Dear design office,

We equip the inspection crews of a mountain power utility. They walk for hours on steep paths and over boulders, and tire on the climbs. We need a battery-powered lower limb walking exoskeleton that helps each leg in the wearer's own stride, with nothing to steer by hand. We will take 20 a year.

The crews are 1.65 to 1.85 m tall and weigh up to 90 kg. Their hip joints are 920 to 1,000 mm above the ground in boots. Hips are up to 360 mm wide, plus 15 mm of clothing on each side. Boots are up to 100 mm wide. For high steps the thigh must rise 100° and the knee bend 100°, and each leg must spread 20° sideways.

At each hip we want 21 N m lasting and 42 N m at peak, and 480°/s when the leg swings free. One charge should last 1.5 hours at a mean of 120 W. The huts have 54.6 V, 2 A chargers for 48 V lithium packs, with a keyed M12 plug.

The suit should weigh 15 kg with its battery. It must pass hatches that leave 650 mm of width, and may stand out no more than 250 mm behind the wearer's back. It is used in rain and in air up to 35 °C.

Either hand must be able to cut the motor power at once. With the power off, the wearer must still be able to walk home.

We know you as a small precision machine shop. At this number there will be no moulds or dies made for the job, and one fitter must be able to build and service a suit with hand tools.

Kind regards

# The design

**What the hips ask of the body**

At peak both hips give 84 N m together, and the wearer's body has to take the reaction. With the thigh set longest, a cuff 300 mm below the hip pushes each thigh with 42 / 0.3 = 140 N. The belt lies 117 mm above the hip and the shoulder straps are held 328 mm above the belt, so they pull with 280 × 417 / 328 = 356 N. The pelvis takes the sum of straps and both cuffs, 636 N. With the thigh set shortest the cuff sits 50 mm higher, and the same sum gives about 710 N. That calls for a broad padded band across the pelvis as well as a belt.

The wearer's weight, taken as 930 N, goes through the boot and a thin sole to the ground. The frame carries only itself.

**Which joints to drive**

Driving hips and knees would help most on high steps. But one motor with its reducer weighs 1.08 kg, so two more add over 2 kg before any brackets, against a limit of 15 kg. Only the hips are driven. Knees and ankles swing freely. The price is that a bent knee cannot hold the suit up, so the wearer carries part of its weight in each stride.

**Keeping the motors out of the hatch**

A gearmotor on the hip axis is the simplest layout. Reducer, motor and cap are 58 + 41 + 5 + 8 = 112 mm long. From the wearer's middle I need 195 for the clothed hip, 5 for a pad, 112 for the drive, 6 for a bearing and 12 for the thigh link. That is 330 mm a side, or 660 over both, and the hatch leaves 650.

So each motor lies across the lower back, 169 mm behind and 118 mm above the hip, and a toothed belt brings the torque forward. The suit is then 585 mm wide over the hip covers.

**Motor, reducer and belt**

A 25:1 planetary reducer and pulleys of 22 and 44 teeth give 50:1. At 85% efficiency the motor needs 21 / (50 × 0.85) = 0.49 N m lasting and 0.99 N m at peak. A frameless 50 x 26 motor gives 0.5 and 1.5 N m, and the driver holds it to 1 N m. The belt pulls with 42 / 0.056 = 750 N on the large pulley. It is 15 mm wide with carbon cord, and a cam turned with a hexagon key tensions it.

The motor is wound for 0.08 N m/A, so that a low pack still swings the leg fast enough. The lasting torque takes 6.2 A and loses 6.2² × 0.45 = 17 W in a cold winding. The stator is therefore bonded into a fluted aluminium housing in the open air. Plastic covers only the encoder.

The large pulley is also the hip hub. It runs between two thin-section bearings of 50.8 mm bore, and its hollow middle lets the leg's wires pass along the axis. There is no brake, so the wearer can overpower the drive. A stud on the thigh meets rubber buffers 2° past the controller's limits of -30° and 120°.

**Letting the leg spread**

The whole drive swings on a fore-and-aft pin whose axis crosses the hip axis inside the wearer's hip joint, 90 mm from his middle. The leg spreads 25° outward and 15° inward. The hip torque bends this pin. Its section is 15.96 mm with a 9 mm bore, so the stress is 42,000 / 359 = 117 MPa, which is low for 42CrMo4 in the plain section. The corner at its flange is drawn sharp: it needs a radius and a fatigue sum.

**Trunk**

An 8 mm milled 7075 frame carries both pins, with 18 mm ribs on its front. The motor drivers lie on its back and use it as a heat plate. Above it stands a bent 22 x 1.5 mm tube of 6061. Half the strap pull acts 175 mm above the lower saddles and gives 178 × 175 / 464 = 67 MPa in each leg of the tube. Its saddles reach round the tube and are bonded to it, because a screwed clamp would dent so thin a wall.

**Fitting the leg to the wearer**

Thigh and shank each slide in a milled guide and are screwed in steps of 10 mm. The thigh sets from 410 to 460 mm and the shank from 395 to 445. With 105 mm below the ankle, the hip stands 910 to 1,010 mm high. The thigh also turns 15° each way above the knee, so the foot can point where the wearer puts it.

**Reading the stride at the foot**

The suit has to know which leg carries the wearer. An insole senses load at heel and ball, and a six-axis sensor measures the force between foot and suit. That sensor is 44 mm high. Under the boot it would lift the wearer, so it stands beside the boot, 82 mm from the middle of the foot.

That lever bends the foot plate. Three times the suit's weight, about 500 N, with a ridge under the middle of the foot gives 500 × 82 / 204 = 201 MPa in 3 mm of 7075. The plate ends 56 mm behind the ball of the foot. Rubber continues the sole from there and bends with the boot.

**Power and stopping**

A 48 V, 5 Ah pack holds 240 Wh, and the duty takes 120 × 1.5 = 180. The stop button on the front of the belt has two contacts. Each opens one of two transistor switches in series, so one stuck switch does not keep the motors live. On descents, braking energy above 58 V goes into a resistor on the waist frame.

The leg's supply and bus wires run in a screened loom past the roll pin and through the hub, with a plug where the leg comes off. On each leg one free cable loops from the box behind the shank to the foot sensor.

**Making twenty without moulds**

Most load-bearing pieces are milled or turned from 7075, 6061 and steel, so pockets have corner radii that a cutter can reach. Flat plates are laser-cut. Covers are nylon powder prints with walls of mostly 1.5 mm and bosses for the screws. Back pads are milled from foam, and the straps are cut from webbing and padded fabric. Motors, reducers, bearings, sensors, battery and buckles are bought.

**Building and servicing**

The trunk comes first, then each hip drive goes on its pin. The leg bolts to the hub with six M5 screws, and the foot hangs on one cross pin. The boards on the back, most harnesses, the covers and pads follow. The battery comes out through a hatch with two thumb screws. The hub screws are reached under the insert of the hip cover.

**Check against the brief**

- Help in the wearer's own stride, with nothing to steer: not shown. The sensors are in the model but the control program isn't, and a trial must show whether the help outweighs the suit on a climb.
- Mass 15 kg: missed. The pieces add up to about 17.2 kg. I see no cheap way to shed 2.2 kg, so the buyer must be asked whether he accepts about this weight.
- 21 and 42 N m: not shown yet. The driver's 6.2 and 12.4 A give 21.1 and 42.2 N m at an assumed 85% efficiency. That efficiency and the housing temperature at lasting torque are to be tested; less than 84% calls for a stronger motor. Belt and reducer bearing must be checked against the 750 N pull.
- 480°/s swinging free: met by calculation, since 8.38 rad/s × 50 × 0.08 = 34 V, and 13 cells at 3 V give 39. A winding of 0.11 N m/A would draw only 4.5 and 9 A, but it needs 46 V. An emptier pack would fall short, and at 21 N m on 48 V the hip would reach about 460°/s.
- 1.5 hours at 120 W: met, with 60 Wh in hand.
- Charger: met for voltage, as 13 cells at 4.2 V make 54.6 V. The buyer must be asked for the coding of his M12 plug, to match the keyed socket.
- Width 650 mm: met, 585 now and 619 with the drives moved out. Depth 250 mm: met, 216 from the face of the pelvic pad to the back shell.
- Hip height 920 to 1,000 mm: just met. Sole and insole lift the wearer 9.5 mm, to 1,009.5 at most, and the suit sets from 910 to 1,010.
- Clothed hips of 390 mm: met when standing, 400 between the pads. With a leg spread 20° the upper edge of its pad swings 21 mm inward, but the widest hips leave only 5: missed. Each drive must move out (21 - 5) / cos 20° = 17 mm on a longer yoke, with the leg redrawn so that cuffs and boots stay in place, and the fit on the widest hips is to be tested. The width is fixed, so slim wearers have a gap, which thicker hip pads must fill.
- Boots of 100 mm: met, 112 inside the bindings.
- Wearers of 90 kg: foot plate and sole to be tested. The belt closes round 710 to 970 mm; the crews' clothed girths must be asked for.
- Thigh 100°, knee 100°, spread 20°: met at the joints, 120°, 120° and 25°. At full knee bend with the thigh turned, the soft straps of the two cuffs touch.
- Rain: to be tested. The covers shed water but have no gaskets, so the boards get a coat of protective varnish, except in their sockets, on the buzzer's opening and where the thermal pads touch. This coat isn't in the model yet.
- 35 °C: the temperatures of the motors and of their drivers at lasting torque have to be worked out, then tested.
- Stop with either hand: met, the button is 45 mm from the middle of the belt's front.
- Walking with the power off: possible without a brake. The drag through 50:1 is to be tested.
- No moulds or dies: met, the made pieces are machined, cut, bent, printed or sewn.
- Hand tools: met for settings, battery, boards and drive belt. Worn knee bearings and sewn straps must come as finished spares. Knee shafts, other pressed pins and the clinch nuts and standoffs of the back tray need a bench press, and the hanging lug needs TIG welding. The shop does both, so the fitter gets each knee pressed together on its shank link, the other pins in their pieces, the tray with its nuts and standoffs, and the lug on its tube. The build still misses this at the straps: they are sewn to cuffs, belt and strap loops that already sit on the suit, and that takes a sewing machine. They must reach the fitter ready sewn, and the order in which they then go on has to be worked out.

Two more weak spots remain. The knee covers leave less than a finger's safe gap when the knee bends. A stout fabric sleeve over each knee joint must keep fingers out of it, also where it slackens behind the bent knee. Its cut and fastening have to be worked out, so that it follows the knee's bend and the thigh's turn and isn't drawn into the joint. If the belt alone had to take the full push of both hips, pulling at the tips of the pelvic band, the band's worst point would be stressed beyond 300 MPa, though by estimate still below the yield of about 500 MPa. Both need a trial on the first suit.

**Tight hips, open knees and late seams**

The model that follows doesn't yet have the drives moved out, the knee sleeves or the order for ready-sewn straps. These three hold up its release, as do the radius on the hip pins, the varnish on the boards, the sums still open above and the buyer's answers.

design.py (build123d, millimetres) builds the pieces and their assembly, and ends with product, the parts list, where each made piece names the folder of its shop programs. Its other words: bodies: what moves as one, the first standing still; joins: how the copies of a body hold; joints: a tree, each at 0 in the pose drawn; stops: copies that meet at the end of a range; couples: gears, screws, belts and cables; order: each copy with the way it comes from, and how far; show: about six seconds of the product at work; yearly: how many are made in a year; spec: the ratings, loads, sizes and flows of such a product; drives: what moves each axis; balances: it walks, flies, swims or balances; harnesses: wires and cables with their ends, holds and runs, cut to length; tolerances: datums, sizes and fits that matter, by piece. Part 1 of 5:

FILE: design.py
"""Walking exoskeleton: two hip drives at the lower back, passive knees and ankles, a force sensor at each foot."""
import math
from collections import defaultdict
from functools import cache

from build123d import *


# Each link has a frame on the wearer's middle plane: x to the rear, y up, z out to the side. All widths along z

# ---- Skeleton and stride
THIGH, SHANK, ANKLE_H = 460, 395, 105
LEG_TRAVEL, LEG_NOTCH = 50, 10  # the thigh sets that much shorter and the shank longer: wearers of 1.65 to 1.85 m
LEG_Z = 237  # plane of the yaw axis and the knee
ROLL_AT = ROLL_Z, ROLL_Y = 90, 0  # the roll axis crosses the pitch axis in the wearer's hip joint
LEAN = 13
STRIDE = {"left": (15, 15), "right": (-21.5, -6.5)}  # thigh and shank from plumb, rearward
HIP_H = ANKLE_H + (THIGH + SHANK) * math.cos(math.radians(STRIDE["left"][0]))
HIP_ROLL, HIP_PITCH, KNEE_BEND = (-15, 25), (-30, 120), 120
YAW, ANKLE_PITCH = 15, 55  # each way
ANKLE_ROLL = (-35, 20)  # sole turned in, and out. The ankle's stops lie past a wearer's own range, so his ankle's moment stays out of the force sensor
RATED_TORQUE, PEAK_TORQUE = 21, 42  # N m at each hip
OVERRUN = 2  # from the controller's limit to the hip's buffer

# ---- Fasteners and fits
PITCH = {3: 0.5, 4: 0.7, 5: 0.8, 6: 1.0, 8: 1.25}
CLEAR = {3: 3.4, 4: 4.5, 5: 5.5, 6: 6.6}
CAP_HEAD = {3: 5.5, 4: 7, 5: 8.5, 6: 10, 8: 13}
LEAD_IN, RUN, SLIP, PRESS = 0.5, 0.04, 0.03, 0.03
END_FLOAT = 0.4  # of a pivot between the flanges of its bushes
STOP_PLAY = 0.3  # beside a stop pin in its slot
WALL, COVER_EDGE = 1.5, 4  # printed covers
ARCH = [(1, 0), (0.995, 0.3), (0.96, 0.6), (0.84, 0.84), (0.6, 0.96), (0.3, 0.995), (0, 1)]  # their section, as shares of half width and depth
ROLL_BUSH, YAW_BUSH = (16, 18, 12, 24), (12.7, 14.3, 12, 20)  # bore, outside, length, flange; flanges 1 thick
PITCH_BUSH, ANKLE_BUSH = (16, 18, 9, 24), (8, 10, 8, 15)
HIP_BEARING = (50.8, 55, 63.5, 6.35)  # bore, outside of the inner ring, outside, width
KNEE_BEARING, MOTOR_BEARING = (15, 19.2, 28, 7), (8, 11.5, 19, 6)
MAGNET_D, MAGNET_T = 6, 2.5
CLIP_X, CLIP_Z = 9, 4.5  # a cable clip's eye from its screw
CLIPS = {"Cable clip": 2.8, "Loom clip": 3.7}  # bores


def polar(r, angle, about=(0, 0)):
    return about[0] + r * math.cos(math.radians(angle)), about[1] + r * math.sin(math.radians(angle))


def both(*points):
    """Each point and its twin across x = 0."""
    return [(s * x, y) for x, y in points for s in (1, -1)]


def shifted(points, x, y):
    return [(x + p[0], y + p[1]) for p in points]


def outline(*half):
    """A symmetric outline from its +x half."""
    return [*half, *[(-x, y) for x, y in half[::-1] if x]]


# ---- Trunk. On plates that lie across the back, points are (sideways, up)
FRAME_X, FRAME_T, FRAME_HALF, FRAME_LOW, FRAME_HIGH = 211, 8, 130, -36, 138
BACK_X, FRAME_LAP = FRAME_X + FRAME_T, 14  # the tray laps over the frame's top edge
RIB_H, RIB_W, CROSS_RIB_W, RIB_FORK, RIB_RING = 18, 9, 5, 100, (21.5, 95, 200, 5.4)  # on the frame's front; the ring lies round a yoke's hub
TUBE_D, TUBE_WALL, TUBE_Z, TUBE_LOW, TUBE_BEND_Y = 22, 1.5, 45, 226, 482
TUBE_X = FRAME_X - TUBE_D / 2
LUG_T, LUG_TOP = 6, 584
SADDLE_Y, SADDLE_H, SADDLE_NOSE, SADDLE_FOOT, SADDLE_BOLT = (253, 460), 34, 18, 6.5, 24
SADDLE_RING, SADDLE_BORE, SADDLE_SLOT = 28, TUBE_D + 0.2, 12  # the bore leaves 0.1 for epoxy round the tube; the slot lies between the feet
TOP_BAR_Y, BRACKET_Z, BRACKET = 470, 108, (40, 57, 12)
BRACKET_SCREWS, SHELL_PIVOT = (-18, 18), 21
SHEET_T = 1.2
SHELL_ROWS = [(139, 124, 84), (207, 126, 100), (287, 123, 110), (402, 112, 112), (461, 104, 109), (514, 95, 105)]  # y, half width, depth
SHELL_SCREWS, SHELL_FOOT = both((116, 200), (107, 375)), (121.5, 146, 26)
HATCH, HATCH_LEDGE, HATCH_SCREWS, HATCH_DISH = (79, 238, 476), 5, (258, 456), (15, 7)  # half width, ends; radius and depth of a finger dish
TRAY_SCREWS, TOP_SCREWS = both((TUBE_Z, 145), (100, 145), (TUBE_Z, 240)), both((TUBE_Z, TOP_BAR_Y + 18))
COVER_MIDDLE = [(0, FRAME_LOW), (21, FRAME_LOW), (55, 10), (103, 94), (90, 130), (36, FRAME_HIGH), (0, FRAME_HIGH)]
COVER_SIDE = [(0, FRAME_LOW), (13, FRAME_LOW), (33, 10), (71, 94), (74, 130), (36, FRAME_HIGH), (0, FRAME_HIGH)]
COVER_CREASE, COVER_SCREWS, WIRE_WAY = 85, both((118, 127), (62, -28)), (216, 13, 34)
SWITCH_AT, CHARGE_AT = (34, 58), (52, 104)  # on the right wall of the waist cover
BATTERY, BATTERY_Y = (140, 135, 42), 362  # 13S2P pack
BATTERY_FOAM, BATTERY_GAP = 3, 2  # squeezed by a third
BATTERY_Z = SHEET_T + BATTERY_GAP
CRADLE_H, CRADLE_WALL, CRADLE_BAR, CRADLE_SCREWS = 20, 2, (2.5, 6), both((82, 24), (82, -24))  # bar: radius, height
BOARD, BOARD_T, DRIVERS = (70, 74), 1.6, both((-41.5, 76))
POWER_BOARD, POWER_AT, POWER_HOLES = (76, 92), (38, 226), both((34, 42), (34, -42))
RESISTOR, RESISTOR_Y, RESISTOR_SEAT, RESISTOR_HOLES = (50, 29, 16), -2, 4.5, [(-19.8, -10.7), (19.8, 10.7)]  # takes the braking energy
CUTOUT = (20, 7, 5, 1)  # on the resistor: reach from its screw, width, height, lug
BOARD_HOLES = both((31, 33), (31, -33))
DRIVER_SCREWS = [p for place in DRIVERS for p in shifted(BOARD_HOLES, *place)]
HEAT_PAD, HEAT_PAD_Y, HEAT_GAP = (44, 12, 1), 14, 0.8
CONTROLLER, CONTROLLER_AT, CONTROLLER_HOLES = (52, 56), (-36, 214), both((22, 24), (22, -24))
STANDOFFS, STANDOFF_H = shifted(CONTROLLER_HOLES, *CONTROLLER_AT) + shifted(POWER_HOLES, *POWER_AT), 8
SOUND_SLOT, SOUND_SLOT_Y = (60, 2), (166, 171, 176)  # let the buzzer out toward the wearer's back, below the boards
ENCODER_HOLES, ENCODER_T = both((18, 0)), 0.8  # the sensor reads through its board, 1.3 from the magnet
MOTOR_GROMMET, SENSE_GROMMET, LEG_GROMMET, STOP_GROMMET = (104, 176), (88, 176), (96, 48), (20, 127)
PAD_X, PAD_T, PAD_EDGE = TUBE_X - SADDLE_NOSE, 35, 10
LOWER_PAD, UPPER_PAD = (180, 128, 258, 1.5), (230, 158, 477, 2)  # width, height, middle, thickness of the plate
STRAP_T, STRAP_W, STRAP_SPLAY, STRAP_START, STRAP_ANCHOR = 6, 50, 25, 168, (73, 445)  # the straps splay from the neck to the corners of the belt
STRAP_PATH = [36, (6, 90), 13, (40, -48), 60, (242, 48), 95]
LOOP_LEG, SLIDER = 42, (35, 22, 2.5)
BELT_Y, BELT_X, BELT_FRONT, BELT_W, BELT_T, BELT_R = 117, 130, 33, 38, 3, 44
BELT_LAP, BELT_HIP_R = 2 * BELT_T, 30  # its tail passes over the screws on the pelvic band
BAND_T, BAND_BACK, BAND_R, BAND_ANGLE, BAND_WING = 4, 148, 56, 25, 40  # the pelvic band
BAND_EDGES, BAND_TAPER, WING_EDGES, WING_CORNER = (61, 152), 36, (86, 146), 12  # its lower and upper edge amid the back, and on the wings
BAND_WINDOWS, BAND_SCREWS = [(-14, 14, 85, 128), (42, 66, 92, 125), (-66, -42, 92, 125)], (-10, 10)
POST_D, POST_THREAD, POST_SEAT, POSTS = 12, 12, 2, both((27, 70), (27, 143))  # the belt passes between them
POST_L = FRAME_X - RIB_H + POST_SEAT - BELT_X
STRAP_WASHER = (4.3, 12, 1)
STOP_BOX, STOP_BOX_Z, STOP_BOX_SCREWS, STOP_AT, START_AT = (68, 44, 24), -57, [(-29, -17), (29, 17)], (12, 0), (-16, 0)  # on the front of the belt
STOP_LID_T, STOP_LEAD, BUTTON_DEPTH = 2.5, (12, 9), 13
BUCKLE_L, BUCKLE_GRIP = 30, 10
FOAM_T, WEB_T, WEB_W, TAB = 10, 2, 50, (25, 54)

# ---- Hip roll
YOKE_X, YOKE_T, YOKE_BOSS, YOKE_ARM, YOKE_FAN = FRAME_X - 1, 16, 32, 20, 11
ROLL_SCREWS = [polar(14.5, a) for a in range(45, 360, 90)]
ROLL_STOP, ROLL_BUFFER, BUFFER_STRETCH = (30, -48), (12, 16, 10), 0.3  # radius and angle of the stud; bore, outside and length of its sleeve
ROLL_END, ROLL_BORE, ROLL_THREAD = FRAME_T + YOKE_BOSS + 2 + END_FLOAT, (9, 22), (8, 16)

# ---- Hip drive: z from the inner face of the case. Inside
CASE_Z, CASE_H, CASE_FLOOR, CASE_DECK, CASE_WALL, LID_T = 220, 28, 1.6, 8.5, 2.5, 9  # leaves 400 between the hip pads
MOTOR = (169, 118)  # centres for a 680-8M belt
MOTOR_ANGLE = math.degrees(math.atan2(MOTOR[1], MOTOR[0]))
ROOM = [((0, 0), 60.5), (MOTOR, 33.5)]
LID_SCREWS = [*(polar(65.5, MOTOR_ANGLE + a) for a in (85, 145, 205, 262)), *(polar(38.5, MOTOR_ANGLE + a, MOTOR) for a in (-88, 10, 85))]
LID_DOWELS = [polar(46.5, MOTOR_ANGLE - 82, polar(138, MOTOR_ANGLE)), polar(51, MOTOR_ANGLE + 82, polar(103, MOTOR_ANGLE))]
STRUT_D, STRUT_BORE, STRUTS = 14, 8, {"Lower": (-26, 104), "Upper": (4, 74)}  # height, length
CASE_REAR, CASE_BOLTS = YOKE_X - YOKE_T, (48, 68)
CASE_TAPS, CASE_THREAD = [(CASE_REAR - length, y) for y, length in STRUTS.values()] + [(CASE_REAR, y) for y in CASE_BOLTS], 12
CASE_CLIPS, CASE_CLIP_ANGLES = [(66, 54), (128, 66)], (65, 90)
GEAR_RATIO, GEAR_D, GEAR_L, GEAR_PILOT, GEAR_SHAFT, KEY = 25, 62, 58, 40, 14, 5  # key: DIN 6885
GEAR_SCREWS = [polar(26, a) for a in range(45, 360, 90)]
MOUNT_T, MOUNT_R, MOUNT_SCREWS, BELT_TRAVEL, CAM_R = 4, 35, LID_SCREWS[4:], 1.5, 8  # the cam slides the motor plate each way, to tension the belt
CAM_SCREW = polar(BELT_TRAVEL, MOTOR_ANGLE - 90, polar(-MOUNT_R - CAM_R, MOTOR_ANGLE, MOTOR))
TIE_SCREWS = [polar(28, a) for a in range(45, 360, 90)]
TOOTH_PITCH, PITCH_LINE = 8, 0.686  # HTD 8M
MOTOR_TEETH, HIP_TEETH, DRIVE_BELT_W, DRIVE_BELT_T = 22, 44, 15, 2.3
GROOVES = {MOTOR_TEETH: (3.3, 2.75, 11, 0.9), HIP_TEETH: (3.6, 2.65, 7, 1)}  # after ISO 13050 H8M: depth, root radius, flank angle, tip radius
TEETH_LOW, TEETH_HIGH, FLANGE_T, FLANGE_D = 10.5, 27, 1.5, 62
HUB_BORE, HUB_SPIGOT, HUB_TOP, HUB_WAY = 24, 30, CASE_H + LID_T + 1, (11, 2)  # hole and web: the way passes a plug, but no finger
SPIGOT_SEAT, HUB_HOLLOW = 3.5, (37, 22)
HUB_RECESS, RECESS_END = [(46, 2.5), (49, 10.5)], HUB_HOLLOW[1] - 0.3  # lightens the hub in two steps: diameter and start of each
CODE_RING, RING_LAND, RING_SPIGOT, READ_GAP = (40, 49, 2), 0.9, 1.7, 0.2  # bore, outside, thickness; the head reads at 0.05 to 0.35
LID_BEARING_Z, HIP_SHIM, HUB_FLOAT = CASE_H + 0.5, (59.5, 63.3, 0.3), 0.03  # the shim is picked at assembly to leave that float
LID_SEAT = LID_BEARING_Z - CASE_H + HIP_BEARING[3] + HIP_SHIM[2] + HUB_FLOAT
GROMMETS = {"Small grommet": (3, 9, SHEET_T), "Grommet": (4, 9, SHEET_T), "Hub grommet": (8, *HUB_WAY)}  # bore, hole, wall
HUB_SCREWS, HUB_DOWELS = [polar(20, a) for a in range(30, 360, 60)], both((20, 0))
HIP_STOP_R, HIP_STUD, STUD_SHANK, STOP_GROOVE, BUFFER_ARC, BUFFER_T = 47, 20, 12, 7, 18, 6
HEAD_SCREWS, HEAD_SOCKET, HIP_CAP_SCREWS, HIP_CAP_H = both((9, 36.5)), (-8, 23, 4.4), [polar(38, a) for a in (130, 230)], 15
HIP_PAD = (84, 5)
STATOR_D, STACK_Z, STACK_L, ROTOR_BORE = 50, 8, 26, 14  # motor: z from the reducer's rear face, inward
HOUSING_L, SHIELD_T, SHIELD_SPIGOT, LEADS_Z, MOTOR_CAP_H = 41, 5, 3, STACK_Z + STACK_L + 1.5, 8
WINDING_ROOM = (12.5, 23.8)  # radii: the winding's ends lie round the bosses of both bearings
HOUSING_FLOOR, HOUSING_WALL, FLUTE_W, FLUTE_ARC, LEADS_LAND = 2.5, 1.5, 13, 29, 22  # flutes between the tie screws, and where they stop beside the leads
SHIELD_POCKET, SHIELD_RIB, MOTOR_CAP_WAY = 3.5, 7, 5.5
FRONT_BEARING_Z, SHAFT_NOSE, SHAFT_FLAT, SHAFT_BORE = -0.5, -14, 3, (5, 38)
REAR_BEARING_Z, SHAFT_END = HOUSING_L - SHIELD_SPIGOT, HOUSING_L + SHIELD_T - 0.5
MOTOR_CAP_SCREWS, LEAD_SLEEVE, LEAD_POST = both((10, 19)), (6.4, 8, 6), (43, 6)  # the post for the leads: radius of its tie, thickness

# ---- Thigh: z from the inner face of the link
THIGH_Z, THIGH_T, THIGH_W, LINK_END, THIGH_END = CASE_Z + HUB_TOP, 12, 49, -226, 58 - THIGH
SLIDE_W, SLIDE_T, SLIDE_STEP, SLIDE_TOP, SLIDE_SCREWS = 42, 10, 8, -152, (-160, -190)  # the thigh's adjuster lies in a guide on the link's inner face
SLIDE_Z, SLIDE_FACE = THIGH_Z - SLIDE_STEP, SLIDE_T - SLIDE_STEP
HIP_COVER = [(0, 77), (39, 67), (67, 39), (78, 0), (76, -40), (73, -85), (69, -140), (63, -200), (56, -260), (46, -306), (27, -332), (0, -341)]
HIP_INSERT = [(0, 58), (29, 50), (50, 29), (58, 0), (52, -32), (41, -68), (35, -118), (29, -170), (22, -212), (15, -239), (8, -252), (0, -256)]
HIP_COVER_LEVELS = [(0, 0), (10, 0.03), (19, 0.16), (26, 0.45), (30, 0.92)]  # height, share of the way in to the insert
HIP_COVER_H, INSERT_T, INSERT_SCREWS = HIP_COVER_LEVELS[-1][0], 4.5, both((49, -12))
BED_DIAGONAL = 45  # the hip cover is printed from corner to corner
THIGH_ROWS = [(-412, 24, 37), (-386, 34, 37), (-350, 48, 37), (-300, 53, 37), (-230, 54, 33), (-140, 56, 26)]
THIGH_UPPER_ROWS, THIGH_UPPER_SCREWS = [(-148, 51, 17), (-116, 51.5, 16), (-84, 52, 14)], both((15, -93))
THIGH_OUTER_H, THIGH_OUTER_TOP = 16.5, -284
HIP_COVER_Y, THIGH_INNER_Y, THIGH_OUTER_Y, THIGH_CLIP_Y = (-60, -205), (-213, -270), (-340, -386), (-74, -219, -368)
THIGH_POCKETS = [(-218, -265), (-275, -290), (-310, -335)]

# ---- Thigh yaw and knee: from the knee's middle. Inside
TONGUE_T, TONGUE_R, NECK_TOP, SPINDLE_DEPTH, SPINDLE_COLLAR = 20, 38, 68, 18, (19, 2)
NECK_HALF = (SLIDE_Z - LEG_Z - TONGUE_T / 2 * math.cos(math.radians(YAW))) / math.sin(math.radians(YAW))  # meets the thigh adjuster at full yaw
YAW_BLOCK, YAW_LET_IN = (SLIDE_W, 44, 11), 1.5  # width, height, axis to its inner face
YAW_Y = NECK_TOP + SPINDLE_COLLAR[1] + 1 + YAW_BLOCK[1] / 2 - THIGH
YAW_SCREWS = both((14.5, 13), (14.5, -13))
SPINDLE_END = SPINDLE_COLLAR[1] + YAW_BLOCK[1] + 2 + END_FLOAT
KNEE_STOP_R, KNEE_BUFFER, KNEE_STOP_HOLE, KNEE_BORE = 27, (8, 12, 19), 8.15, (10, 32)
CHEEK_R, CHEEK_T, CHEEK_TAIL = 54, 9, (39, 96)
CHEEK_SCREWS, CHEEK_DOWELS, CHEEK_CLIP = both((13, -62), (13, -89)), both((13, -75.5)), (0, -80)
KNEE_CAP_R, KNEE_CAP_H, KNEE_CAP_SCREWS = 61, 18, [polar(48, a) for a in (135, 225)]

# ---- Shank: from the knee's middle
SHANK_W, SHANK_T, SHANK_TOP, SHANK_END = 44, 21, -55, -288
ADJUSTER_W, ADJUSTER_T, ADJUSTER_TOP, ADJUSTER_R = 38, 10, -203, 34
ADJUSTER_HUB = 18  # carries both pitch bushes
ADJUSTER_SCREWS = (-260, -280)
SHANK_OUTER_ROWS = [(-294, 32, 19), (-240, 37, 22), (-180, 42, 27), (-110, 46, 31), (-76, 35, 31), (-46, 23, 31)]
SHANK_INNER_ROWS = [(y, half, depth) for (y, half, _), depth in zip(SHANK_OUTER_ROWS, (18, 19, 20, 24, 26, 27))]
SHANK_OUTER_Y, SHANK_INNER_Y = (-108, -188), (-108, -232)
CUFF_T, CUFF_SCREW, CUFF_ACCESS, CUFF_LAP, CUFF_WING, CUFF_VENT = 2, 8.5, 9, 16, 30, (14, 6)
ARM_T, ARM_H, ARM_FOOT, ARM_WALL = 5, 16, 41, 4.5  # the arm round a cuff takes 140 N at the hip's peak torque
CUFFS = {"Thigh": dict(y=-300, z=184, start=-37, flat=76, r=56, side=34, high=114, link=SLIDE_Z, drop=4, root=6, bridge=8),
         "Shank": dict(y=-188, z=180, start=-37, flat=70, r=42, side=34, high=100, link=LEG_Z - SHANK_T / 2, drop=12, root=ARM_T, bridge=ARM_T)}
BOX = [(48, -146), (48, -236), (86, -236), (90, -215), (83, -158), (62, -143)]
BOX_LOW, BOX_HIGH, BOX_NECK_Y = -3.5, 22, -186
BOX_SCREWS, BOX_LID_SCREWS = [(16, BOX_NECK_Y + s) for s in (11, -11)], [(56, -150), (54, -230), (82, -229)]
AMPLIFIER, AMPLIFIER_AT, AMPLIFIER_HOLES = (27, 60), (65.5, -187, 3), [(0, 25.5), (0, -15)]
CABLE_D, FOOT_CABLE_AT, GLAND_THREAD, GLAND_L = 4.2, (AMPLIFIER_AT[0], 6.8), (8, 6), 13  # x and z where it leaves the box

# ---- Ankle and foot: from the middle of the cross
CROSS_OFFSET, CROSS_R, CROSS_W, CROSS_BACK, CROSS_FLANGE = 23, 24, 28, 19, 2
ANKLE_Z = LEG_Z + SHANK_T / 2 - ADJUSTER_T - CROSS_OFFSET
STUB_END = CROSS_OFFSET + ADJUSTER_HUB + 1 + END_FLOAT
ANKLE_STOP_R, PITCH_BUFFER, FORK_BUFFER = 18, (6, 10, 10), (6, 10, 28)  # sleeves on the stop pins: bore, outside, length
ANKLE_CAP_R, ANKLE_CAP_H, ANKLE_CAP_SCREWS = 33, 17, both((24, 0))
SOLE_T, FOOT_T, SENSOR_SEAT = 5, 3, 8
SENSOR_D, SENSOR_H, SENSOR_LEAD, SENSOR_SCREWS = 45, 44, 32, [polar(16, a) for a in range(45, 360, 90)]
FORK_W, FORK_T, FORK_FLOOR, FORK_SCREWS, FORK_SET_SCREW = 45, 16, 31, both((8, 0)), (18.8, 9, 0)
FORK_LOW = ANKLE_H - SOLE_T - FOOT_T - SENSOR_SEAT - SENSOR_H
FOOT_OFFSET, FOOT_HALF, SHOE_HALF, TOE, HEEL = 82, 48, 56, 182, 58  # the sensor stands close beside the shoe
PLATE_END = -78  # 56 behind the ball of the foot: ahead of it the sole is rubber, and bends with the shoe
INSOLE_T, INSOLE_TAIL, INSOLE_SOCKET, BRACKET_R = 1.5, 10, (0, 0, 6), 25
PLUG_ROOM, SENSOR_SEAL, SEAL_SEAT = (16, 16), (18, 2.5), 2  # the insole is plugged in a dry room under the force sensor, inside an O-ring
INSTEP_SCREWS, HEEL_SCREWS = (-55, -31), (30, 50)
HEEL_T, HEEL_BACK, HEEL_RIBS, BINDING_FOOT = 4, 88, (19, 27, 35), 11
BINDING_LINE = SHOE_HALF + BINDING_FOOT / 2
INSTEP_PIVOT, INSTEP_SLOPE, INSTEP_RISE = (-43, 17), 42, 80  # the strap leans forward from plumb; its crown from the pivots
INSTEP_T, INSTEP_W, INSTEP_EYE, INSTEP_R = 4, 54, 14, 40
LADDER_W, LADDER_T, LADDER_R, LADDER_TIP, LADDER_TOOTH, RATCHET_BASE = 18, 3.2, 45, 54, (3, 1.2), 5.5  # the ratchet takes in 35 and lets out 45

# ---- Nets of the plugs, from pin 1
BUS_PINS, PHASES = ("+5V", "CANH", "CANL", "GND"), ("U", "V", "W")
LOOM_PINS = ("SCREEN", *BUS_PINS)  # each screen has a pin of its own, straight on the board's ground
ENCODER_PINS = ("CS", "SCK", "MISO", "MOSI", "+3V3", "GND", "SCREEN")
HEAD_PINS = ("HIP_CS", "HIP_SCK", "HIP_MISO", "HIP_MOSI", "+5V", "GND")
SOLE_PINS = ("+3V3", "HEEL", "BALL")
LOGIC_PINS = ("+5V", "ENABLE", "VSENSE", "STOP", "START", "GND", "GND", "+5V", "BRAKE")
COVER_PINS, BRAKE_PINS = ("VCONTROL", "VSWITCHED", "VCHARGE", "GND"), ("VBRAKE", "DUMP")
STOP_PINS = ("LOOP", "RUN_A", "ENABLE", "RUN_B", "START", "GND")


# ======== Features that many pieces share
def top(z):
    return Plane.XY.offset(z)


def facing(origin, normal):
    return Plane(origin, z_dir=normal)


def above(points, z):
    return [facing((x, y, z), (0, 0, 1)) for x, y in points]


def below(points, z=0):
    return [facing((x, y, z), (0, 0, -1)) for x, y in points]


def on_axis(ys):
    return [(0, y) for y in ys]


CENTRE = [(0, 0)]
UP, DOWN = (Align.CENTER, Align.CENTER, Align.MIN), (Align.CENTER, Align.CENTER, Align.MAX)


def drill(mouths, d, depth):
    with Locations(*mouths):
        Cylinder(d / 2, depth, align=DOWN, mode=Mode.SUBTRACT)


def tap_blind(mouths, m, depth):
    drill(mouths, m, depth)
    drill(mouths, m - PITCH[m], depth + 3 * PITCH[m])


def counterbore(mouths, m, depth):
    drill(mouths, CLEAR[m], depth)
    drill(mouths, CAP_HEAD[m] + 1, m + 0.2)


def seat(mouths, d, depth, pilot=0):
    """A fitting bore with its lead-in; a blind reamed one is drilled deeper by the pilot."""
    drill(mouths, d, depth)
    if pilot:
        drill(mouths, d - 0.2, depth + pilot)
    with Locations(*mouths):
        Cone(d / 2, d / 2 + LEAD_IN, LEAD_IN, align=DOWN, mode=Mode.SUBTRACT)


def polygon(points, mode=Mode.ADD):
    turn = sum(a[0] * b[1] - a[1] * b[0] for a, b in zip(points, [*points[1:], points[0]]))
    Polygon(*(points if turn > 0 else points[::-1]), align=None, mode=mode)


def panel(x0, x1, y0, y1, r=0, mode=Mode.ADD):
    with Locations(((x0 + x1) / 2, (y0 + y1) / 2)):
        if r:
            RectangleRounded(abs(x1 - x0), abs(y1 - y0), r, mode=mode)
        else:
            Rectangle(abs(x1 - x0), abs(y1 - y0), mode=mode)


def discs(points, r, mode=Mode.ADD):
    with Locations(*points):
        Circle(r, mode=mode)


def tangents(circles):
    """Ends of the straights of a string round circles (centre, radius), given anticlockwise."""
    points = []
    for (a, ra), (b, rb) in zip(circles, [*circles[1:], circles[0]]):
        angle = math.degrees(math.atan2(b[1] - a[1], b[0] - a[0]) - math.acos((ra - rb) / math.dist(a, b)))
        points += [polar(ra, angle, a), polar(rb, angle, b)]
    return points


def wrap(circles, grow=0, mode=Mode.ADD):
    """The face inside that string."""
    ends = tangents([(c, r + grow) for c, r in circles])
    edges = []
    for a, b, c in zip(ends[::2], ends[1::2], [*ends[2::2], ends[0]]):
        edges += [Edge.make_line(a, b), Edge.make_tangent_arc(b, Vector(b) - Vector(a), c)]
    add(Face(Wire(edges)), mode=mode)


def round_corners(sketch, inside=0, outside=0):
    """Rounds the sharp corners of a sketch, hollow and proud ones each with their radius."""
    for radius, hollow in ((inside, True), (outside, False)):
        corners = []
        for face in sketch.faces():
            for vertex in face.vertices():
                at = Vector(vertex)
                ways = [e.tangent_at(t) * (1 - 2 * t) for e in face.edges() for t in (0, 1) if (e.position_at(t) - at).length < 1e-4]
                middle = ways[0] + ways[1]
                if middle.length > 0.05 and face.is_inside(at + middle.normalized() * 0.05) != hollow:
                    corners.append(vertex)
        if radius and corners:
            fillet(corners, radius)


def stop_slot(radius, first, last, pin, mode=Mode.ADD):
    """A curved slot whose ends a pin meets at the two angles."""
    short = math.degrees(STOP_PLAY / radius)
    arc = Edge.make_three_point_arc(*(polar(radius, a) for a in (first + short, (first + last) / 2, last - short)))
    SlotArc(arc, pin + 2 * STOP_PLAY, mode=mode)


def spin(profile, mode=Mode.ADD):
    """Revolves (radius, z) points about z."""
    with BuildSketch(Plane.XZ) as half:
        polygon(profile)
    revolve(half.sketch, Axis.Z, mode=mode)


def turned(profile):
    with BuildPart() as piece:
        spin(profile)
    return piece.part


def ring(bore, outside, length):
    with BuildPart() as piece:
        Cylinder(outside / 2, length, align=UP)
        drill(above(CENTRE, length), bore, length)
    return piece.part


def hole_row(screws):
    """Holes that let a pair of screws reach every length setting."""
    return range(min(screws), max(screws) + LEG_TRAVEL + 1, LEG_NOTCH)


def row_at(rows, y):
    """Half width and depth of a cover at y, on a curve through its rows that never overshoots them."""
    k = max(i for i in range(len(rows) - 1) if i == 0 or rows[i][0] <= y)
    step = rows[k + 1][0] - rows[k][0]
    t, sizes = (y - rows[k][0]) / step, []
    for column in (1, 2):
        rates = [(b[column] - a[column]) / (b[0] - a[0]) for a, b in zip(rows, rows[1:])]
        slopes = [rates[0], *(2 * p * q / (p + q) if p * q > 0 else 0 for p, q in zip(rates, rates[1:])), rates[-1]]
        sizes.append((1 + 2 * t) * (1 - t) ** 2 * rows[k][column] + t * t * (3 - 2 * t) * rows[k + 1][column]
                     + t * (1 - t) * step * ((1 - t) * slopes[k] - t * slopes[k + 1]))
    return sizes


def vault(rows, inset=0, shut=None, edge=0, last=None):
    """A smooth body on z = 0 with full, rounded shoulders; inset gives the room inside it.
    shut: the end (0 or -1) that is closed, with that edge radius. The room runs out past an open end."""
    ends, sections = [rows[0][0], last or rows[-1][0]], []
    if inset:
        ends = [ends[0] + (inset if shut == 0 else -1), ends[1] - (inset if shut == -1 else -1)]
    for y in spaced(*ends, 16):
        half, depth = row_at(rows, y)
        flare = (row_at(rows, y + 0.5)[0] - half) * 2
        half, depth, foot = half - inset * math.hypot(1, flare), depth - inset, -1 if inset else 0
        points = [Vector(half * x, y, depth * z if z else foot) for x, z in outline(*ARCH)]
        arch = Edge.make_spline(points, parameters=list(range(len(points))))
        sections.append(Wire([arch, Edge.make_line((-half, y, foot), (half, y, foot))]))
    body = Solid.make_loft(sections)
    if edge:
        rim = max((e for e in body.edges() if abs(e.center().Y - ends[shut]) < 0.01), key=lambda e: e.length)
        body = body.fillet(edge - inset, [rim])
    return body


def spaced(first, last, count=12):
    return [first + (last - first) * i / (count - 1) for i in range(count)]


def screw_wells(skin, points, floor, m=3):
    """Bosses from a cover's skin down to the face it is screwed to, each with a well for the head over a 3 thick foot."""
    for x, y in points:
        add(skin & Solid.make_cylinder(m + 2, 150, Plane((x, y, floor))))
    drill(below(points, floor), CLEAR[m], 3)
    drill(below(points, floor + 3), 2 * m + 0.6, 150)


def band_sides(path, thick):
    """Inner and outer edges of a strip that starts along +x with its inside on y = 0: lengths, and (inside radius, angle) for turns, positive to the left."""
    at, heading, inner, outer = (0, 0), 0, [], []
    for leg in path:
        if isinstance(leg, tuple):
            r, angle = leg if leg[1] > 0 else (-leg[0] - thick, leg[1])
            centre = polar(r, heading + 90, at)
            for edges, radius in ((inner, r), (outer, r + thick)):
                edges.append(Edge.make_three_point_arc(*(polar(radius, heading - 90 + angle * t, centre) for t in (0, 0.5, 1))))
            heading += angle
            at = polar(r, heading - 90, centre)
        else:
            end = polar(leg, heading, at)
            inner.append(Edge.make_line(at, end))
            outer.append(Edge.make_line(polar(thick, heading - 90, at), polar(thick, heading - 90, end)))
            at = end
    return inner, outer


def band(path, thick):
    inner, outer = band_sides(path, thick)
    return Face(Wire([*inner, Edge.make_line(inner[-1] @ 1, outer[-1] @ 1), *outer[::-1], Edge.make_line((0, -thick), (0, 0))]))


def band_end(path, thick):
    """Place and heading at which a path ends."""
    last = band_sides(path, thick)[0][-1]
    return Location(last @ 1, math.degrees(math.atan2((last % 1).Y, (last % 1).X)))


def jog(step, thick, angle):
    """The path that sets a strip over by step, to the left for a positive angle."""
    slope = math.radians(abs(angle))
    return [(thick, angle), (step - 3 * thick * (1 - math.cos(slope))) / math.sin(slope), (thick, -angle)]


def strip(path, thick, width, holes=(), hole=0, straights=(0,)):
    """holes: (along, across) from the middle of those straights of the path."""
    with BuildPart() as piece:
        extrude(band(path, thick), width / 2, both=True)
        for straight in straights:
            middle = band_sides(path, thick)[0][straight]
            run, out = middle % 0.5, (middle % 0.5).cross(Vector(0, 0, 1))
            for along, across in holes:
                drill([facing(middle @ 0.5 + run * along + out * thick + Vector(0, 0, across), out)], hole, thick)
    return piece.part


def other_hand(left):
    with BuildPart() as piece:
        add(left)
        mirror(about=Plane.YZ, mode=Mode.REPLACE)
    return piece.part


# ======== Trunk
def saddle_bolts(y):
    return both((TUBE_Z - SADDLE_BOLT, y), (TUBE_Z + SADDLE_BOLT, y))


def make_waist_frame():
    """Carries the roll pins and the back frame, and is the heat plate of the drivers. A forked rib on its front takes the hips' torque to belt and back.
    The studs that stop the hips' roll are milled in one with it."""
    neck, head, lap = 11, SADDLE_Y[0] + SADDLE_H / 2, FRAME_HIGH + FRAME_LAP
    grommets = [*both(LEG_GROMMET), STOP_GROMMET]
    with BuildPart() as frame:
        with BuildSketch() as plan:
            polygon(outline((FRAME_HALF, FRAME_LOW), (FRAME_HALF, FRAME_HIGH), (120, lap), (neck, lap), (neck, 218), (28, head - SADDLE_H), (75, head - SADDLE_H), (75, head)))
            round_corners(plan, 12, 4)
        extrude(amount=FRAME_T)
        with BuildSketch(top(1.6)) as trays:
            for x, y in DRIVERS:  # under each driver, with a pad at each corner
                panel(x - 36.5, x + 36.5, y - 29.5, y + 29.5)
                panel(x - 27.5, x + 27.5, y - 39, y + 39)
            round_corners(trays, 3, 5.5)
            panel(-56, 56, FRAME_LOW + 4, 34, 6.5)
            for s in (1, -1):
                panel(s * 81, s * 126, 27, 116, 6.5)
                panel(s * 11, s * 112, 119, 135, 6.5)
                panel(s * 113, s * 126, -8, 23, 5.5)
                panel(s * 51, s * 94, 139.5, lap - 3, 4.5)
        extrude(amount=FRAME_T, mode=Mode.SUBTRACT)
        with BuildSketch():
            with Locations(*shifted(DRIVERS, 0, HEAT_PAD_Y)):
                RectangleRounded(*HEAT_PAD[:2], 2)
        extrude(amount=FRAME_T - HEAT_GAP)
        with BuildSketch():
            with Locations((0, RESISTOR_Y)):
                RectangleRounded(*RESISTOR[:2], 2)
        extrude(amount=RESISTOR_SEAT)
        with BuildSketch() as ribs:
            wrap([((0, RIB_FORK), RIB_W / 2), (ROLL_AT, RIB_W / 2)])
            panel(0, ROLL_Z, ROLL_Y - CROSS_RIB_W / 2, ROLL_Y + CROSS_RIB_W / 2)
            discs([ROLL_AT], RIB_RING[0], Mode.SUBTRACT)
            with Locations(ROLL_AT):
                stop_slot(*RIB_RING)
            mirror(about=Plane.YZ)
            wrap([((0, RIB_FORK), RIB_W / 2 + 0.5), ((0, head - 8), 3)])
            wrap([(post, CROSS_RIB_W / 2) for post in POSTS[2:]])
            discs(POSTS, POST_D / 2 + 2)
            round_corners(ribs, 6.5)
        extrude(amount=-RIB_H)
        with Locations(*both(polar(*ROLL_STOP, ROLL_AT))):
            Cylinder((ROLL_BUFFER[0] + BUFFER_STRETCH) / 2, ROLL_BUFFER[2], align=DOWN)
        seat(above(both(ROLL_AT), FRAME_T), ROLL_BUSH[0], FRAME_T)
        drill(above(grommets, FRAME_T), 14, FRAME_T - SHEET_T)
        drill(above(grommets, FRAME_T), 9, FRAME_T)
        drill(above(DRIVER_SCREWS + shifted(RESISTOR_HOLES, 0, RESISTOR_Y), FRAME_T), 3, FRAME_T)
        drill(above(both(*shifted(ROLL_SCREWS, *ROLL_AT)) + COVER_SCREWS + TRAY_SCREWS, FRAME_T), 4, FRAME_T)
        drill(above(saddle_bolts(SADDLE_Y[0]), FRAME_T), 5, FRAME_T)
        drill(above(POSTS, FRAME_T), CLEAR[5], FRAME_T + RIB_H)
        drill(above(POSTS, FRAME_T), CAP_HEAD[5] + 1, FRAME_T)
        seat(below(POSTS, -RIB_H), POST_D + 0.2, POST_SEAT)
    return frame.part


def make_back_frame():
    """One tube, bent to a hoop."""
    leg = TUBE_BEND_Y - TUBE_LOW
    with BuildPart() as frame:
        with BuildLine() as path:
            Line((TUBE_Z, -leg), (TUBE_Z, 0))
            ThreePointArc((TUBE_Z, 0), (0, TUBE_Z), (-TUBE_Z, 0))
            Line((-TUBE_Z, 0), (-TUBE_Z, -leg))
        with BuildSketch(facing((TUBE_Z, -leg, 0), (0, 1, 0))):
            Circle(TUBE_D / 2)
            Circle(TUBE_D / 2 - TUBE_WALL, mode=Mode.SUBTRACT)
        sweep(path=path.wire())
    return frame.part


def make_hanging_lug():
    """The empty suit hangs on its stand by this. It is no anchor for the wearer."""
    with BuildPart() as lug:
        with BuildSketch() as plan:
            polygon(outline((32, 40), (22, LUG_TOP - TUBE_BEND_Y)))
            fillet(plan.vertices().group_by(Axis.Y)[-1], 14)
            Circle(TUBE_Z + TUBE_D / 2, mode=Mode.SUBTRACT)
            with Locations((0, LUG_TOP - TUBE_BEND_Y - 20)):
                SlotOverall(28, 20, mode=Mode.SUBTRACT)
        extrude(amount=LUG_T)
    return lug.part


def make_saddle():
    """Reaches round the thin tube and is bonded to it; its feet are screwed flat on a plate. The nose carries a pad plate."""
    r, toe, nose = TUBE_D / 2, SADDLE_BOLT + 6, 6
    sole = -r
    with BuildPart() as saddle:
        with BuildSketch() as plan:
            Circle(SADDLE_RING / 2)
            panel(-toe, toe, sole - r, sole, mode=Mode.SUBTRACT)
            polygon(outline((toe, sole), (toe, sole + SADDLE_FOOT), (nose, sole + SADDLE_FOOT), (nose, SADDLE_NOSE)))
            round_corners(plan, 5.2)
            panel(-SADDLE_SLOT / 2, SADDLE_SLOT / 2, sole, 0, mode=Mode.SUBTRACT)
        extrude(amount=SADDLE_H / 2, both=True)
        seat(above(CENTRE, SADDLE_H / 2), SADDLE_BORE, SADDLE_H)
        drill([facing((x, sole + SADDLE_FOOT, 0), (0, 1, 0)) for x in (-SADDLE_BOLT, SADDLE_BOLT)], CLEAR[5], SADDLE_FOOT)
        drill([facing((0, SADDLE_NOSE, 0), (0, 1, 0))], 4, SADDLE_NOSE)
    return saddle.part


def make_top_bar():
    half = BRACKET_Z + BRACKET[2]
    with BuildPart() as bar:
        with BuildSketch():
            RectangleRounded(2 * half, BRACKET[1], 4)
            for x0, x1 in ((-15, 15), (75, 107), (-107, -75)):
                panel(x0, x1, -22, 22, 7, Mode.SUBTRACT)
            for x in (-TUBE_Z, TUBE_Z):
                panel(x - 17, x + 17, -21, 10, 7, Mode.SUBTRACT)
        extrude(amount=FRAME_T)
        drill(above(saddle_bolts(SADDLE_Y[1] - TOP_BAR_Y), FRAME_T), 5, FRAME_T)
        drill(above(shifted(TOP_SCREWS, 0, -TOP_BAR_Y) + both(*[(half - BRACKET[2] / 2, y) for y in BRACKET_SCREWS]), FRAME_T), 4, FRAME_T)
    return bar.part


def make_shell_bracket():
    deep, high, thick = BRACKET
    with BuildPart() as bracket:
        Box(thick, high, deep, align=UP)
        fillet(bracket.edges().filter_by(Axis.X).group_by(Axis.Z)[-1], 5)
        drill(below(on_axis(BRACKET_SCREWS)), CLEAR[4], 3)
        drill(below(on_axis(BRACKET_SCREWS), 3), 8.2, deep)
        drill([facing((thick / 2, 0, SHELL_PIVOT), (1, 0, 0))], CLEAR[4], thick)
    return bracket.part


def make_back_tray():
    with BuildPart() as tray:
        with BuildSketch():
            polygon(outline(*[(row_at(SHELL_ROWS, y)[0], y) for y in spaced(SHELL_ROWS[0][0], SHELL_ROWS[-1][0])]))
            discs(SHELL_SCREWS + TRAY_SCREWS + TOP_SCREWS, CLEAR[4] / 2, Mode.SUBTRACT)
            discs(shifted(CRADLE_SCREWS, 0, BATTERY_Y), 5.4 / 2, Mode.SUBTRACT)  # clinch nuts
            discs(STANDOFFS, 4.2 / 2, Mode.SUBTRACT)
            discs(both(MOTOR_GROMMET, SENSE_GROMMET), 4.5, Mode.SUBTRACT)
            with Locations(*on_axis(SOUND_SLOT_Y)):
                SlotOverall(*SOUND_SLOT, mode=Mode.SUBTRACT)
            for x in (-58, 6):  # windows that the battery closes
                panel(x, x + 52, BATTERY_Y - 55, BATTERY_Y + 55, 8, Mode.SUBTRACT)
        extrude(amount=SHEET_T)
    return tray.part


def hatch_prism(grow):
    half, low, high = HATCH
    with BuildPart(mode=Mode.PRIVATE) as prism:
        with BuildSketch(top(70)):
            panel(-half - grow, half + grow, low - grow, high + grow, 14 + grow)
            if grow < 0:  # the opening leaves a lug under each thumb screw
                discs(on_axis(HATCH_SCREWS), HATCH_DISH[0] + 5, Mode.SUBTRACT)
        extrude(amount=60)
    return prism.part


HATCH_SEATS = [(0, y, round(row_at(SHELL_ROWS, y)[1]) - HATCH_DISH[1]) for y in HATCH_SCREWS]


def dishes(body, radius, sunk=0):
    for x, y, z in HATCH_SEATS:
        add(body & Solid.make_cylinder(radius, 20, Plane((x, y, z - sunk))))


def make_back_shell():
    """The battery's hatch lies on a ledge in its back."""
    pivots = [facing((s * BRACKET_Z, TOP_BAR_Y, SHELL_PIVOT - SHEET_T), (s, 0, 0)) for s in (1, -1)]
    feet = [facing((s * (SHELL_FOOT[0] + 2.5), SHELL_FOOT[1], SHELL_FOOT[2] - SHEET_T), (s, 0, 0)) for s in (1, -1)]
    floor = Pos(0, SHELL_ROWS[0][0], WIRE_WAY[2] + 2) * Box(2 * FRAME_HALF, 2 * WALL, SHELL_ROWS[0][2], align=UP)
    skin, seats = vault(SHELL_ROWS, WALL / 2), [Plane(p) for p in HATCH_SEATS]
    ledge = (hatch_prism(3) & skin) - vault(SHELL_ROWS, 2 * WALL + 0.3)
    rebate, opening = hatch_prism(0.5) - vault(SHELL_ROWS, WALL + 0.3), hatch_prism(-HATCH_LEDGE)
    with BuildPart() as shell:
        add(vault(SHELL_ROWS, 0, -1, 8))
        add(vault(SHELL_ROWS, WALL, -1, 8) - floor, mode=Mode.SUBTRACT)
        add(ledge)
        dishes(skin, HATCH_DISH[0] + 2 * WALL + 0.5, WALL)
        add(rebate, mode=Mode.SUBTRACT)
        add(opening, mode=Mode.SUBTRACT)
        drill([mouth.offset(20) for mouth in seats], 2 * (HATCH_DISH[0] + WALL + 0.5), 20)
        with BuildSketch():
            for x, y in SHELL_SCREWS:
                panel(x - math.copysign(6, x), math.copysign(row_at(SHELL_ROWS, y)[0] - WALL / 2, x), y - 6, y + 6)
        extrude(amount=9)
        with Locations(*pivots):
            Cylinder(6, 11, align=DOWN)
        with Locations(*seats):
            Cylinder(5, 7, align=DOWN)
        with Locations(*feet):
            Cylinder(4, 2.5, align=DOWN)
        drill(below(SHELL_SCREWS) + pivots + seats, 5, 11)  # heat-set inserts
        drill(feet, CLEAR[3], 2.5)
    return shell.part


def make_battery_hatch():
    skin = (hatch_prism(0) & vault(SHELL_ROWS)) - vault(SHELL_ROWS, WALL)
    with BuildPart() as hatch:
        add(skin)
        dishes(vault(SHELL_ROWS, WALL / 2), HATCH_DISH[0] + WALL)
        drill([Plane(p).offset(22) for p in HATCH_SEATS], 2 * HATCH_DISH[0], 20)
        drill([Plane(p).offset(2) for p in HATCH_SEATS], 5, 2)
    return hatch.part

def make_waist_cover():
    def facets(inset):
        wires = []
        for x, points in ((inset - FRAME_HALF, COVER_SIDE), (-COVER_CREASE, COVER_MIDDLE), (COVER_CREASE, COVER_MIDDLE), (FRAME_HALF - inset, COVER_SIDE)):
            wires.append(Wire.make_polygon([(x, y + inset * ((y < 0) - (y > 100)), z - 1.5 * inset) for z, y in points]))
        return Solid.make_loft(wires, ruled=True)

    wall = Plane((FRAME_HALF, 0, 0), x_dir=(0, 0, 1), z_dir=(-1, 0, 0))
    (wide, collar, deep), feet = WIRE_WAY, [facing((s * SHELL_FOOT[0], *SHELL_FOOT[1:]), (s, 0, 0)) for s in (1, -1)]
    with BuildPart() as cover:
        add(facets(0))
        add(facets(WALL), mode=Mode.SUBTRACT)
        screw_wells(facets(WALL / 2), COVER_SCREWS, 0, 4)
        with BuildSketch(top(SHEET_T + 0.3)):  # a collar round the wires reaches up into the back shell, and turns the rain aside
            panel(-wide / 2 - WALL, wide / 2 + WALL, FRAME_HIGH - 1, FRAME_HIGH + collar)
        extrude(amount=deep + WALL - SHEET_T - 0.3)
        with Locations(*feet):
            Cylinder(4, SHELL_FOOT[0] - wide / 2, align=DOWN)
        with BuildSketch():
            panel(-wide / 2, wide / 2, FRAME_HIGH - 6, FRAME_HIGH + collar)
        extrude(amount=deep, mode=Mode.SUBTRACT)
        drill(feet, 4, 6)  # heat-set inserts
        with Locations(*both((30, FRAME_LOW))):  # drains
            Box(8, 6, 2, align=UP, mode=Mode.SUBTRACT)
        with BuildSketch(wall):
            discs([CHARGE_AT], 6.15)
            with Locations(SWITCH_AT):
                Rectangle(12.9, 19.2)
        extrude(amount=WALL, mode=Mode.SUBTRACT)
    return cover.part


def make_battery_gasket():
    """Presses the pack into its cradle, and closes the tray's windows. The covers themselves have no seals."""
    with BuildPart() as gasket:
        with BuildSketch():
            RectangleRounded(BATTERY[0] - 6, BATTERY[1] - 6, 4)
            RectangleRounded(BATTERY[0] - 22, BATTERY[1] - 22, 8, mode=Mode.SUBTRACT)
        extrude(amount=BATTERY_FOAM)
    return gasket.part


def make_battery_cradle():
    """A fence round the pack, with a bar on each side for its strap."""
    (r, high), gap = CRADLE_BAR, TAB[0] / 2 + 1
    half, end, bar = BATTERY[0] / 2 + 0.5, BATTERY[1] / 2 + 0.5, BATTERY[0] / 2 + WEB_T + CRADLE_BAR[0]
    with BuildPart() as cradle:
        with BuildSketch():
            RectangleRounded(2 * (half + CRADLE_WALL), 2 * (end + CRADLE_WALL), 5)
        extrude(amount=CRADLE_H)
        with BuildSketch():
            Rectangle(2 * (bar + 5), 2 * (gap + 5))
        extrude(amount=high + 5)
        with BuildSketch():
            RectangleRounded(2 * (CRADLE_SCREWS[0][0] + 6), 2 * (CRADLE_SCREWS[0][1] + 7), 5)
            discs(CRADLE_SCREWS, 2.5, Mode.SUBTRACT)
        extrude(amount=3)
        with BuildSketch():
            RectangleRounded(2 * half, 2 * end, 3)
            Rectangle(2 * (bar + r + 4), 2 * gap)
        extrude(amount=CRADLE_H, mode=Mode.SUBTRACT)
        with Locations(*[facing((x, 0, high), (0, 1, 0)) for x in (bar, -bar)]):
            Cylinder(r, 2 * gap + 2)
    return cradle.part


def pad_plan(pad, saddle_y, hole, slot):
    """Outline of a back pad and its plate; the upper ones have slots for the shoulder straps."""
    width, height, middle, _ = pad
    RectangleRounded(width, height, 28)
    discs(both((TUBE_Z, saddle_y - middle)), hole / 2, Mode.SUBTRACT)
    if pad == UPPER_PAD:
        with Locations(*shifted(both(STRAP_ANCHOR), 0, -middle)):
            RectangleRounded(*slot, mode=Mode.SUBTRACT)


def pad_plate(pad, saddle_y, windows):
    with BuildPart() as plate:
        with BuildSketch():
            pad_plan(pad, saddle_y, CLEAR[4], (TAB[0] + 2, STRAP_T + 2 * WEB_T + 2, 2))
            for window in windows:
                panel(*window, 10, Mode.SUBTRACT)
        extrude(amount=pad[3])
    return plate.part


def back_pad(pad, saddle_y):
    with BuildPart() as foam:
        with BuildSketch():
            pad_plan(pad, saddle_y, 10, (STRAP_W + 16, STRAP_T + 2 * WEB_T + 1, 5.2))
        extrude(amount=PAD_T)
        fillet(foam.faces().sort_by(Axis.Z)[-1].outer_wire().edges(), PAD_EDGE)
    return foam.part


def make_lower_pad_plate():
    return pad_plate(LOWER_PAD, SADDLE_Y[0], [(-79, -56, -46, 46), (56, 79, -46, 46), (-34, 34, -54, -5), (-34, 34, 5, 54)])


def make_upper_pad_plate():
    return pad_plate(UPPER_PAD, SADDLE_Y[1], [(x - 31, x + 31, 12, 67) for x in (-72, 0, 72)] + [(x - 30, x + 30, -71, -49) for x in (-68, 0, 68)] + [(-30, 30, -36, 0)])


def make_lower_back_pad():
    return back_pad(LOWER_PAD, SADDLE_Y[0])


def make_upper_back_pad():
    return back_pad(UPPER_PAD, SADDLE_Y[1])


SHOULDER_STRAP = (STRAP_PATH, STRAP_T, STRAP_W)
STRAP_LOOP = ([LOOP_LEG, (STRAP_T / 2, 180), LOOP_LEG], WEB_T, TAB[0])


def make_shoulder_strap():
    """Lies with its face on shoulder and chest; webbing ties its foot to the waist belt."""
    return strip(*SHOULDER_STRAP)


def make_strap_loop():
    """Passes round the bar of a steel slider behind the upper plate; the shoulder strap is bar-tacked between its legs."""
    return strip(*STRAP_LOOP)


def band_path(radius, wing=BAND_WING):
    return [wing, (radius, BAND_ANGLE), BAND_BACK, (radius, BAND_ANGLE), wing]


def centred(path, thick):
    """Puts the middle of such a path's back on the origin."""
    return (band_end(path[:2], thick) * Pos(BAND_BACK / 2, 0)).inverse()


BELT_REAR = [(BELT_HIP_R, 90 - BAND_ANGLE), *band_path(BAND_R + BAND_T), (BELT_HIP_R, 90 - BAND_ANGLE)]
BELT_SPAN = band_end(BELT_REAR, BELT_T).position.Y - 2 * BELT_R
BELT_SIDE = BELT_X - BELT_FRONT - BELT_R - band_end(BELT_REAR[:3], BELT_T).position.X


def make_strap_tab():
    """Sewn on the shoulder strap, it carries the ladder lock."""
    with BuildPart() as tab:
        with Locations((0, TAB[1] / 2)):
            Box(*TAB, WEB_T)
    return tab.part


STRAP_REACH = (STRAP_START - BELT_FRONT - BELT_R) / math.cos(math.radians(STRAP_SPLAY))  # to the centre of the belt's front corner
WEBBING_START = band_end(STRAP_PATH[:-1], STRAP_T) * Pos(0, -STRAP_T - WEB_T)
WEBBING_TURN = (WEBBING_START.position.X - STRAP_REACH - BELT_R + 1) / 2
SHOULDER_WEBBING = ([3, (STRAP_PATH[-2][0] + STRAP_T + WEB_T, 30), 100, (WEBBING_TURN, 180), 67], WEB_T, TAB[0])  # lets out 180


def make_shoulder_webbing():
    """From its spare end through the ladder lock, and up inside the belt, where it is sewn on."""
    return strip(*SHOULDER_WEBBING)


BELT_POST = [(0, 0), (POST_D / 2 - LEAD_IN, 0), (POST_D / 2, LEAD_IN), (POST_D / 2, POST_L - LEAD_IN), (POST_D / 2 - LEAD_IN, POST_L), (0, POST_L)]


def make_belt_post():
    with BuildPart() as post:
        spin(BELT_POST)
        tap_blind(above(CENTRE, POST_L) + below(CENTRE), 5, POST_THREAD)
    return post.part


BAND_PATH = band_path(BAND_R)
WING = centred(BAND_PATH, BAND_T) * Pos(BAND_WING / 2, 0)  # the middle of the left wing's inner face
WING_HOLES = [facing((s * WING.position.X, WING.position.Y, BELT_Y + up), (*polar(1, 90 - s * BAND_ANGLE), 0)) for s in (1, -1) for up in BAND_SCREWS]


def band_back():
    """Outline of the band's flat back, as (sideways, up). Its middle window spares the spine."""
    (low, high), half = BAND_EDGES, BAND_BACK / 2
    with BuildSketch(mode=Mode.PRIVATE) as back:
        polygon(outline((BAND_TAPER, low), (half - 3, WING_EDGES[0]), (half, WING_EDGES[0]), (half, WING_EDGES[1]), (half - 3, WING_EDGES[1]), (BAND_TAPER, high)))
        fillet(back.vertices().filter_by(lambda v: abs(v.X) < half - 1), 8)
        for window in BAND_WINDOWS:
            panel(*window, 11, Mode.SUBTRACT)
        discs(POSTS, CLEAR[5] / 2, Mode.SUBTRACT)
    return back.sketch


def make_pelvic_band():
    """Cups the back of the pelvis, spreads the drives' push over it, and holds the frame against slewing. x sideways, y forward, z up from the hips."""
    with BuildPart() as plate:
        with BuildSketch(top(WING_EDGES[0])):
            add(centred(BAND_PATH, BAND_T) * band(BAND_PATH, BAND_T))
            Rectangle(BAND_BACK, 4 * BAND_T, mode=Mode.SUBTRACT)
        extrude(amount=WING_EDGES[1] - WING_EDGES[0])
        fillet(plate.edges().filter_by(lambda e: abs(e.length - BAND_T) < 0.01 and abs(e.center().X) > BAND_BACK / 2 + BAND_WING), WING_CORNER)
        extrude(Plane.XZ * band_back(), BAND_T, (0, -1, 0))
        drill(WING_HOLES, 4, BAND_T)
    return plate.part


BUCKLE_GAP = BUCKLE_L - 2 * BUCKLE_GRIP
BELT_STEP = [BELT_T + 1, *jog(BELT_LAP, BELT_T, -35)]
BELT_LOOP = [(BELT_SPAN - BUCKLE_GAP) / 2, (BELT_R, 90), BELT_SIDE, *BELT_REAR, BELT_SIDE, (BELT_R, 90), *BELT_STEP, BELT_SPAN - band_end(BELT_STEP, BELT_T).position.X]
BELT_TAIL = [(BELT_R + BELT_LAP, 90), BELT_SIDE, (BELT_HIP_R + BELT_LAP, 90 - BAND_ANGLE), BAND_WING]  # through the buckle: girths from 710 to 970
WAIST_BELT = (BELT_LOOP + BELT_TAIL, BELT_T, BELT_W, on_axis(BAND_SCREWS), CLEAR[4], [k for k, leg in enumerate(BELT_LOOP) if leg == BAND_WING])
WAIST_PAD_Y = sum(BAND_EDGES) / 2
WAIST_PAD = (band_path(BAND_R - FOAM_T, BAND_WING + 8), FOAM_T, BAND_EDGES[1] - BAND_EDGES[0] + 8, shifted(POSTS, 0, -WAIST_PAD_Y), 11, [2])


def make_waist_belt():
    """Runs behind the pelvic band, and is screwed to both its wings."""
    return strip(*WAIST_BELT)


def make_waist_pad():
    return strip(*WAIST_PAD)


def make_stop_box():
    """Slides on the belt by the tunnel in its back; either hand finds its stop and start buttons."""
    long, wide, deep = STOP_BOX
    with BuildPart() as box:
        with BuildSketch():
            RectangleRounded(long, wide, 4)
        extrude(amount=deep)
        with BuildSketch(top(WALL)):
            RectangleRounded(long - 2 * WALL, wide - 2 * WALL, 2.5)
            discs(STOP_BOX_SCREWS, 4.8, Mode.SUBTRACT)
        extrude(amount=deep, mode=Mode.SUBTRACT)
        Box(long - 14, wide, BELT_T + 2, align=DOWN)
        Box(long, BELT_W + 1, BELT_T, align=DOWN, mode=Mode.SUBTRACT)
        drill(above(STOP_BOX_SCREWS, deep), 4, 5)  # heat-set inserts
        drill([facing((-long / 2, *STOP_LEAD), (-1, 0, 0))], GLAND_THREAD[0], WALL)
    return box.part


def make_stop_box_lid():
    with BuildPart() as lid:
        with BuildSketch():
            RectangleRounded(*STOP_BOX[:2], 4)
            discs([STOP_AT], 8.15, Mode.SUBTRACT)
            discs([START_AT], 6.15, Mode.SUBTRACT)
            discs(STOP_BOX_SCREWS, CLEAR[3] / 2, Mode.SUBTRACT)
        extrude(amount=STOP_LID_T)
    return lid.part


def board(size, holes, hole=3.2):
    with BuildPart() as laminate:
        with BuildSketch():
            RectangleRounded(*size, 2)
            discs(holes, hole / 2, Mode.SUBTRACT)
        extrude(amount=BOARD_T)
    return laminate.part


def make_power_board():
    return board(POWER_BOARD, POWER_HOLES)


def make_motor_driver_board():
    return board(BOARD, BOARD_HOLES)


def make_controller_board():
    return board(CONTROLLER, CONTROLLER_HOLES)


def make_amplifier_board():
    return board(AMPLIFIER, AMPLIFIER_HOLES)


def make_encoder_board():
    with BuildPart() as laminate:
        with BuildSketch():
            polygon(outline((9, -17), (22, -5), (22, 5), (12, 9)))
            discs(ENCODER_HOLES, 1.6, Mode.SUBTRACT)
        extrude(amount=ENCODER_T)
    return laminate.part


# ======== Hip roll
ROLL_PIN = [(0, ROLL_BORE[1] - 4), (ROLL_BORE[0] / 2, ROLL_BORE[1] - 4), (ROLL_BORE[0] / 2, -4), (20, -4), (20, 0), ((ROLL_BUSH[0] - RUN) / 2, 0),
            ((ROLL_BUSH[0] - RUN) / 2, ROLL_END - LEAD_IN), ((ROLL_BUSH[0] - RUN) / 2 - LEAD_IN, ROLL_END), (0, ROLL_END)]


def make_roll_pin():
    with BuildPart() as pin:
        spin(ROLL_PIN)
        drill(above(ROLL_SCREWS, 0), CLEAR[4], 4)
        tap_blind(above(CENTRE, ROLL_END), *ROLL_THREAD)
    return pin.part


YOKE_BOLTS = [(CASE_Z + CASE_H / 2 - ROLL_Z, y - ROLL_Y) for _, y in CASE_TAPS]
YOKE_RISE, YOKE_TIE = 10, 70  # the arm meets the flange between its middle bolts; the loom is tied to it
